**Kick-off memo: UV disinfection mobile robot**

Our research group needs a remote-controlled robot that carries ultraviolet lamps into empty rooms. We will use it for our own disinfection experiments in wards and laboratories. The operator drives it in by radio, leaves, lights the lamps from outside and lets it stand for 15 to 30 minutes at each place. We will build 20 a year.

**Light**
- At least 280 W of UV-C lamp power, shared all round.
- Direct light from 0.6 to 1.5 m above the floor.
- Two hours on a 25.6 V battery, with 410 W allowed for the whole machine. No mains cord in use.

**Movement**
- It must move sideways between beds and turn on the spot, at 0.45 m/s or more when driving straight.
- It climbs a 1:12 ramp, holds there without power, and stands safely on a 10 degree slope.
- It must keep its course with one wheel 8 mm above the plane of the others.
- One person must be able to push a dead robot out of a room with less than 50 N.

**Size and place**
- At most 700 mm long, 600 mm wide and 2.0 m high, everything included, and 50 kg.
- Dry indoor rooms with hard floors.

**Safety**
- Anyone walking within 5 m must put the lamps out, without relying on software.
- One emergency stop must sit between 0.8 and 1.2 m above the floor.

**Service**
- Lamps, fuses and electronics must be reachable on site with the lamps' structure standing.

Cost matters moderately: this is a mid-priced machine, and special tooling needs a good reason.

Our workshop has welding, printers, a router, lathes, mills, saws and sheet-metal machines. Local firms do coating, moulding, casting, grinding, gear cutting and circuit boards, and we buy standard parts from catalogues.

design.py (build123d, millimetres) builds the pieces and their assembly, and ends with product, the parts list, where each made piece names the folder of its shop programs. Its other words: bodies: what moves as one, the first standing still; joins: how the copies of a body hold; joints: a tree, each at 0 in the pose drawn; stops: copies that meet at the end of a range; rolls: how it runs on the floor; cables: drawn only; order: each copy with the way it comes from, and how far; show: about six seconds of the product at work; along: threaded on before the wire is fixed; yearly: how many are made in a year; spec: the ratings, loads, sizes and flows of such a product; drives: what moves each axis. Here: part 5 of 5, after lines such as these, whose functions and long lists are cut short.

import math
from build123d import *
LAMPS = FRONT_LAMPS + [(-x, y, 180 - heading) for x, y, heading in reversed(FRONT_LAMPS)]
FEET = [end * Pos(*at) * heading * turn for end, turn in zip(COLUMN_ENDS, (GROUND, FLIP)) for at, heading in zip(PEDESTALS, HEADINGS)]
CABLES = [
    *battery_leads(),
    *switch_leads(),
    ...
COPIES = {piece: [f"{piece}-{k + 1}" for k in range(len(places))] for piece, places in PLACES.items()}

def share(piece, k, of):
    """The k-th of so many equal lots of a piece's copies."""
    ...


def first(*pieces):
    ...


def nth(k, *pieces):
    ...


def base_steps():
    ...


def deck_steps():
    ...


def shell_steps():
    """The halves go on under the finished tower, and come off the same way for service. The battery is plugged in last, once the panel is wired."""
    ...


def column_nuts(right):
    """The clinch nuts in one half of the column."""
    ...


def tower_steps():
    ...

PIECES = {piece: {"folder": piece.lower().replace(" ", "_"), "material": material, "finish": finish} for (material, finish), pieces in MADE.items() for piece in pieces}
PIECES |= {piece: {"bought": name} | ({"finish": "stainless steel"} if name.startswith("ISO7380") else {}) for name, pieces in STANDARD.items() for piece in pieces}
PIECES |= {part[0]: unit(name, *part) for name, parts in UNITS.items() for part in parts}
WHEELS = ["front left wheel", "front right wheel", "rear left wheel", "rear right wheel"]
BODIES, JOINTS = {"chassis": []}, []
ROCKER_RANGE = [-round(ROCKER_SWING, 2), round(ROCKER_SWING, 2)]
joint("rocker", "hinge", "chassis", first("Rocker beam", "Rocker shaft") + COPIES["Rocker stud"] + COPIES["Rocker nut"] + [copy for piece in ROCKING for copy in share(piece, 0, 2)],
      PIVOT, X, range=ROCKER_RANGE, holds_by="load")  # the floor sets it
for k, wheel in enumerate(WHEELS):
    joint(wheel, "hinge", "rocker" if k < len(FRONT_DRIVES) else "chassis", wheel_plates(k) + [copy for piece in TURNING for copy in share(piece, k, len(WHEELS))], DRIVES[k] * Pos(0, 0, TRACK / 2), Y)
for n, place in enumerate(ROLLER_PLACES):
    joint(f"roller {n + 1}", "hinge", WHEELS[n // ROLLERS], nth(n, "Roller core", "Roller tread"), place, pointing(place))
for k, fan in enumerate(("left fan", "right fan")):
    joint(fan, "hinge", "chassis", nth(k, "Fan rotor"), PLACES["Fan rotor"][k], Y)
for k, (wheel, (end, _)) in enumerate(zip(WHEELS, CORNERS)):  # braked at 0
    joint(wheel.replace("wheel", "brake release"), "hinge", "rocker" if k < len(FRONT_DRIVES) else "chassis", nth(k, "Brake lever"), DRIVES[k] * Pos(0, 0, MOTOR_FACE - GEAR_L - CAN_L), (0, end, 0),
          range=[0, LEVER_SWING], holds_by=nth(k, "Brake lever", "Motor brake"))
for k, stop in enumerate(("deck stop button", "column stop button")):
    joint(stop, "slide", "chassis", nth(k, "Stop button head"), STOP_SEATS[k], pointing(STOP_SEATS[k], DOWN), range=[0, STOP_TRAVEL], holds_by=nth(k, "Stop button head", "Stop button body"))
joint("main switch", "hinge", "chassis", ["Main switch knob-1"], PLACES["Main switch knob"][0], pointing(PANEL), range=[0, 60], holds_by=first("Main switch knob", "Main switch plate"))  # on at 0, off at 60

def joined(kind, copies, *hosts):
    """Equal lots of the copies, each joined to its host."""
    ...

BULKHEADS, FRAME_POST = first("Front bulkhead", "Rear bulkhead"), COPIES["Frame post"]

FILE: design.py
# The frame is TIG welded in a jig, its solid bearers preheated.
JOINS = [
    *[[rail, member, "weld"] for rail in COPIES["Bottom rail"] for member in COPIES["Cross member"]],
    *[[rail, bearer, "weld"] for rail in COPIES["Top rail"] for bearer in COPIES["Tower bearer"]],
    *joined("weld", FRAME_POST, *COPIES["Bottom rail"] * 2), *joined("weld", FRAME_POST, *COPIES["Tower bearer"]), ["Rocker shaft-1", "Rocker beam-1", "weld"],
    *joined("overmould", COPIES["Roller tread"], *COPIES["Roller core"]), *joined("press", COPIES["Housing dowel"], *COPIES["Bearing housing"]),
    *joined("press", COPIES["Hub dowel"], *COPIES["Wheel hub"]), *joined("press", COPIES["Rocker stud"], "Rocker beam-1"), *joined("press", COPIES["Pivot bush"], *COPIES["Pivot block"]),
    *joined("press", COPIES["Bracket nut"], "Cross member-2"), *joined("press", COPIES["Frame nut"], *COPIES["Cross member"]), *joined("press", COPIES["Tray stud"], "Battery tray-1"),
    *joined("press", COPIES["Front unit nut"] + COPIES["Front standoff"] + ["Earth stud-1"], BULKHEADS[0]), *joined("press", COPIES["Rear unit nut"] + COPIES["Rear standoff"], BULKHEADS[1]),
    *joined("press", COPIES["Shell nut"] + COPIES["Pivot nut"] + COPIES["Fan foot stud"] + COPIES["Connector stud"], "Floor plate-1"), *joined("press", COPIES["Fan stud"], *COPIES["Fan bracket"]),
    *joined("press", COPIES["Panel nut"], "Rear shell-1"), ["Charge fuse-1", "Charge fuse holder-1", "press"], *joined("press", COPIES["Tap fuse"], *COPIES["Tap fuse holder"]),
    *joined("press", COPIES["Sensor bracket nut"], *COPIES["Sensor bracket"]),
    *joined("press", COPIES["Socket nut"] + COPIES["Plinth standoff"] + ["Earth stud-3"], "Deck-1"), *joined("press", COPIES["Cover standoff"], "Top lid-1"),
    *joined("press", column_nuts(False), "Left column-1"), *joined("press", column_nuts(True), "Right column-1"),
    *joined("press", COPIES["Ballast nut"] + COPIES["Carrier foot nut"] + COPIES["Stay stud"] + ["Earth stud-2"], "Ballast carrier-1"),
    *joined("press", first("Inverter fuse", "Drive fuse", "Control fuse"), "Fuse box-1"), ["Terminal boot-1", "Main fuse-1", "press"],  # sprung receptacles and a stretched boot, both pulled by hand
    *joined("snap", COPIES["Bearing circlip"], *COPIES["Bearing housing"]),
    *joined("stake", COPIES["Bulkhead rivet"], *[FRAME_POST[k] for k in (1, 0, 2, 3)]), *joined("stake", COPIES["Seam rivet"], *first("Left column", "Right column")),  # blind rivets, pulled from outside
    *[[cap, leaf, "clamp"] for k, cap in enumerate(COPIES["Lamp cap"]) for leaf in share("Holder contact", k // 2 + k % 2 * len(LAMPS), len(FEET))],  # spring leaves on the pins
]

product = {
    "name": "UV-C disinfection mobile robot",
    "yearly": 20,
    "pieces": PIECES,
    "bodies": BODIES,
    "joins": JOINS,
    "joints": JOINTS,
    "stops": [{"joint": "rocker", "at": end, "between": ["Rocker beam-1", "Floor plate-1"]} for end in ROCKER_RANGE],
    "drives": [{"joint": wheel, "by": nth(k, "Gearbox", "Motor shaft"), "rated": 2.7, "peak": 5.4, "speed": 390, "brake": True} for k, wheel in enumerate(WHEELS)]
    + [{"joint": fan, "by": nth(k, "Fan frame", "Fan rotor"), "rated": 0.004, "peak": 0.008, "speed": 18000} for k, fan in enumerate(("left fan", "right fan"))],
    "rolls": {"along": [-1, 0, 0], "wheels": [[wheel, *share("Roller tread", k, len(WHEELS))] for k, wheel in enumerate(WHEELS)]},
    # Rails
    #   25.6 V, 28 A: battery, 40 A terminal fuse on its insulated stud, 50 A battery plug, main switch, fuse box; 6 mm2
    #   25.6 V, 15 A: 25 A fuse, lamp relay, junction block, inverter; 4 mm2
    #   25.6 V, 12 A rated and 23 A for a second: 20 A fuse, drive relay, junction block, front and rear driver boards, motors and brakes; 2.5 mm2
    #   25.6 V, 1.2 A while a load side fills: from each junction block in 2.5 mm2 to a 2 A fuse beside it, and on in 0.35 mm2 to the control board
    #   25.6 V, 0.8 A: 3 A fuse, control board, and from it two relay coils, the solid state relay, two fans, the radio, four presence sensors and the warning lamp
    #   29.2 V, 8 A: charge socket, 10 A fuse, the main switch's terminal that the battery's lead is on, so that the robot is charged switched off; 1.5 and 4 mm2
    #   5 V, 0.3 A: the control board's converter; microcontroller, tilt sensor, RS-232 transceiver, buzzer and receiver
    #   12 V and 5 V, 0.1 A: each driver board's converter and regulator; gate drivers, current amplifiers and two encoders
    #   230 V, 1.5 A: inverter, solid state relay, tower plug, distribution block, five ballasts, a pair of leads to each holder; it has a clip of its own, and frame, deck and tower are earthed
    # Each gear motor (2.8 A, 5.6 A peak), its brake (0.15 A) and its encoder have an eight-core cable to the driver board of their end, which limits the current and ramps the robot at 0.5 m/s2.
    # Without power, the two levers under each end are pushed down: the robot then rolls at about 40 N and is pushed by its two handles.
    # The tower's signal cord reaches the column's stop button, the presence sensors and the warning lamp. The fans, radio and receiver plug into the control board, and the arming button has two ways of the charger's plug there.
    # The control board's plugs differ in series or number of ways; only the two for the fans and the two for the driver boards are alike, pin for pin.
    # The two stop buttons lie in series, contact by contact. One chain feeds the drive relay's coil and, by a gate, the enable of bridges and brakes.
    # The other feeds the lamp relay's coil and the solid state relay through the four presence sensors in series, so motion puts the tubes out without software.
    # The sensors look 35 degrees down, so that up to bed height their four fields close all round, from the edge of the base to 7 m.
    # The tubes are lit with the robot at rest and armed by its button, after buzzer and warning lamp have run for a minute, and stay out after a trip until the operator arms and starts them anew.
    # The arming allows 30 s for leaving; movement after that cancels it, and so does driving.
    # The control board charges each relay's load side through 22 ohms before it closes the contact, and reads that side back to find a welded contact.
    # The battery is plugged in last and unplugged first, behind the rear panel. With the front shell off, a ring spanner reaches its terminal fuse and both posts.
    # The robot is for dry rooms and is not sealed.
    "cables": CABLES,
    # Clinch nuts, studs and standoffs are pressed into each sheet before it is coated, and each unit is wired as it goes in
    "order": base_steps() + deck_steps() + tower_steps() + shell_steps(),
    "show": [
        {"move": {"roll": 500, "left fan": 1440, "right fan": 1440}, "seconds": 2},
        {"light": True, "seconds": 1.5},
        {"move": {"roll": 0, "left fan": 3600, "right fan": 3600}, "seconds": 2.5},
    ],
    "spec": {"grams": 41000, "volts": 25.6, "watts": 410, "run_hours": 2},  # the mass is set too low: the drawn pieces add up to about 46.5 kg, and the wiring comes on top
}
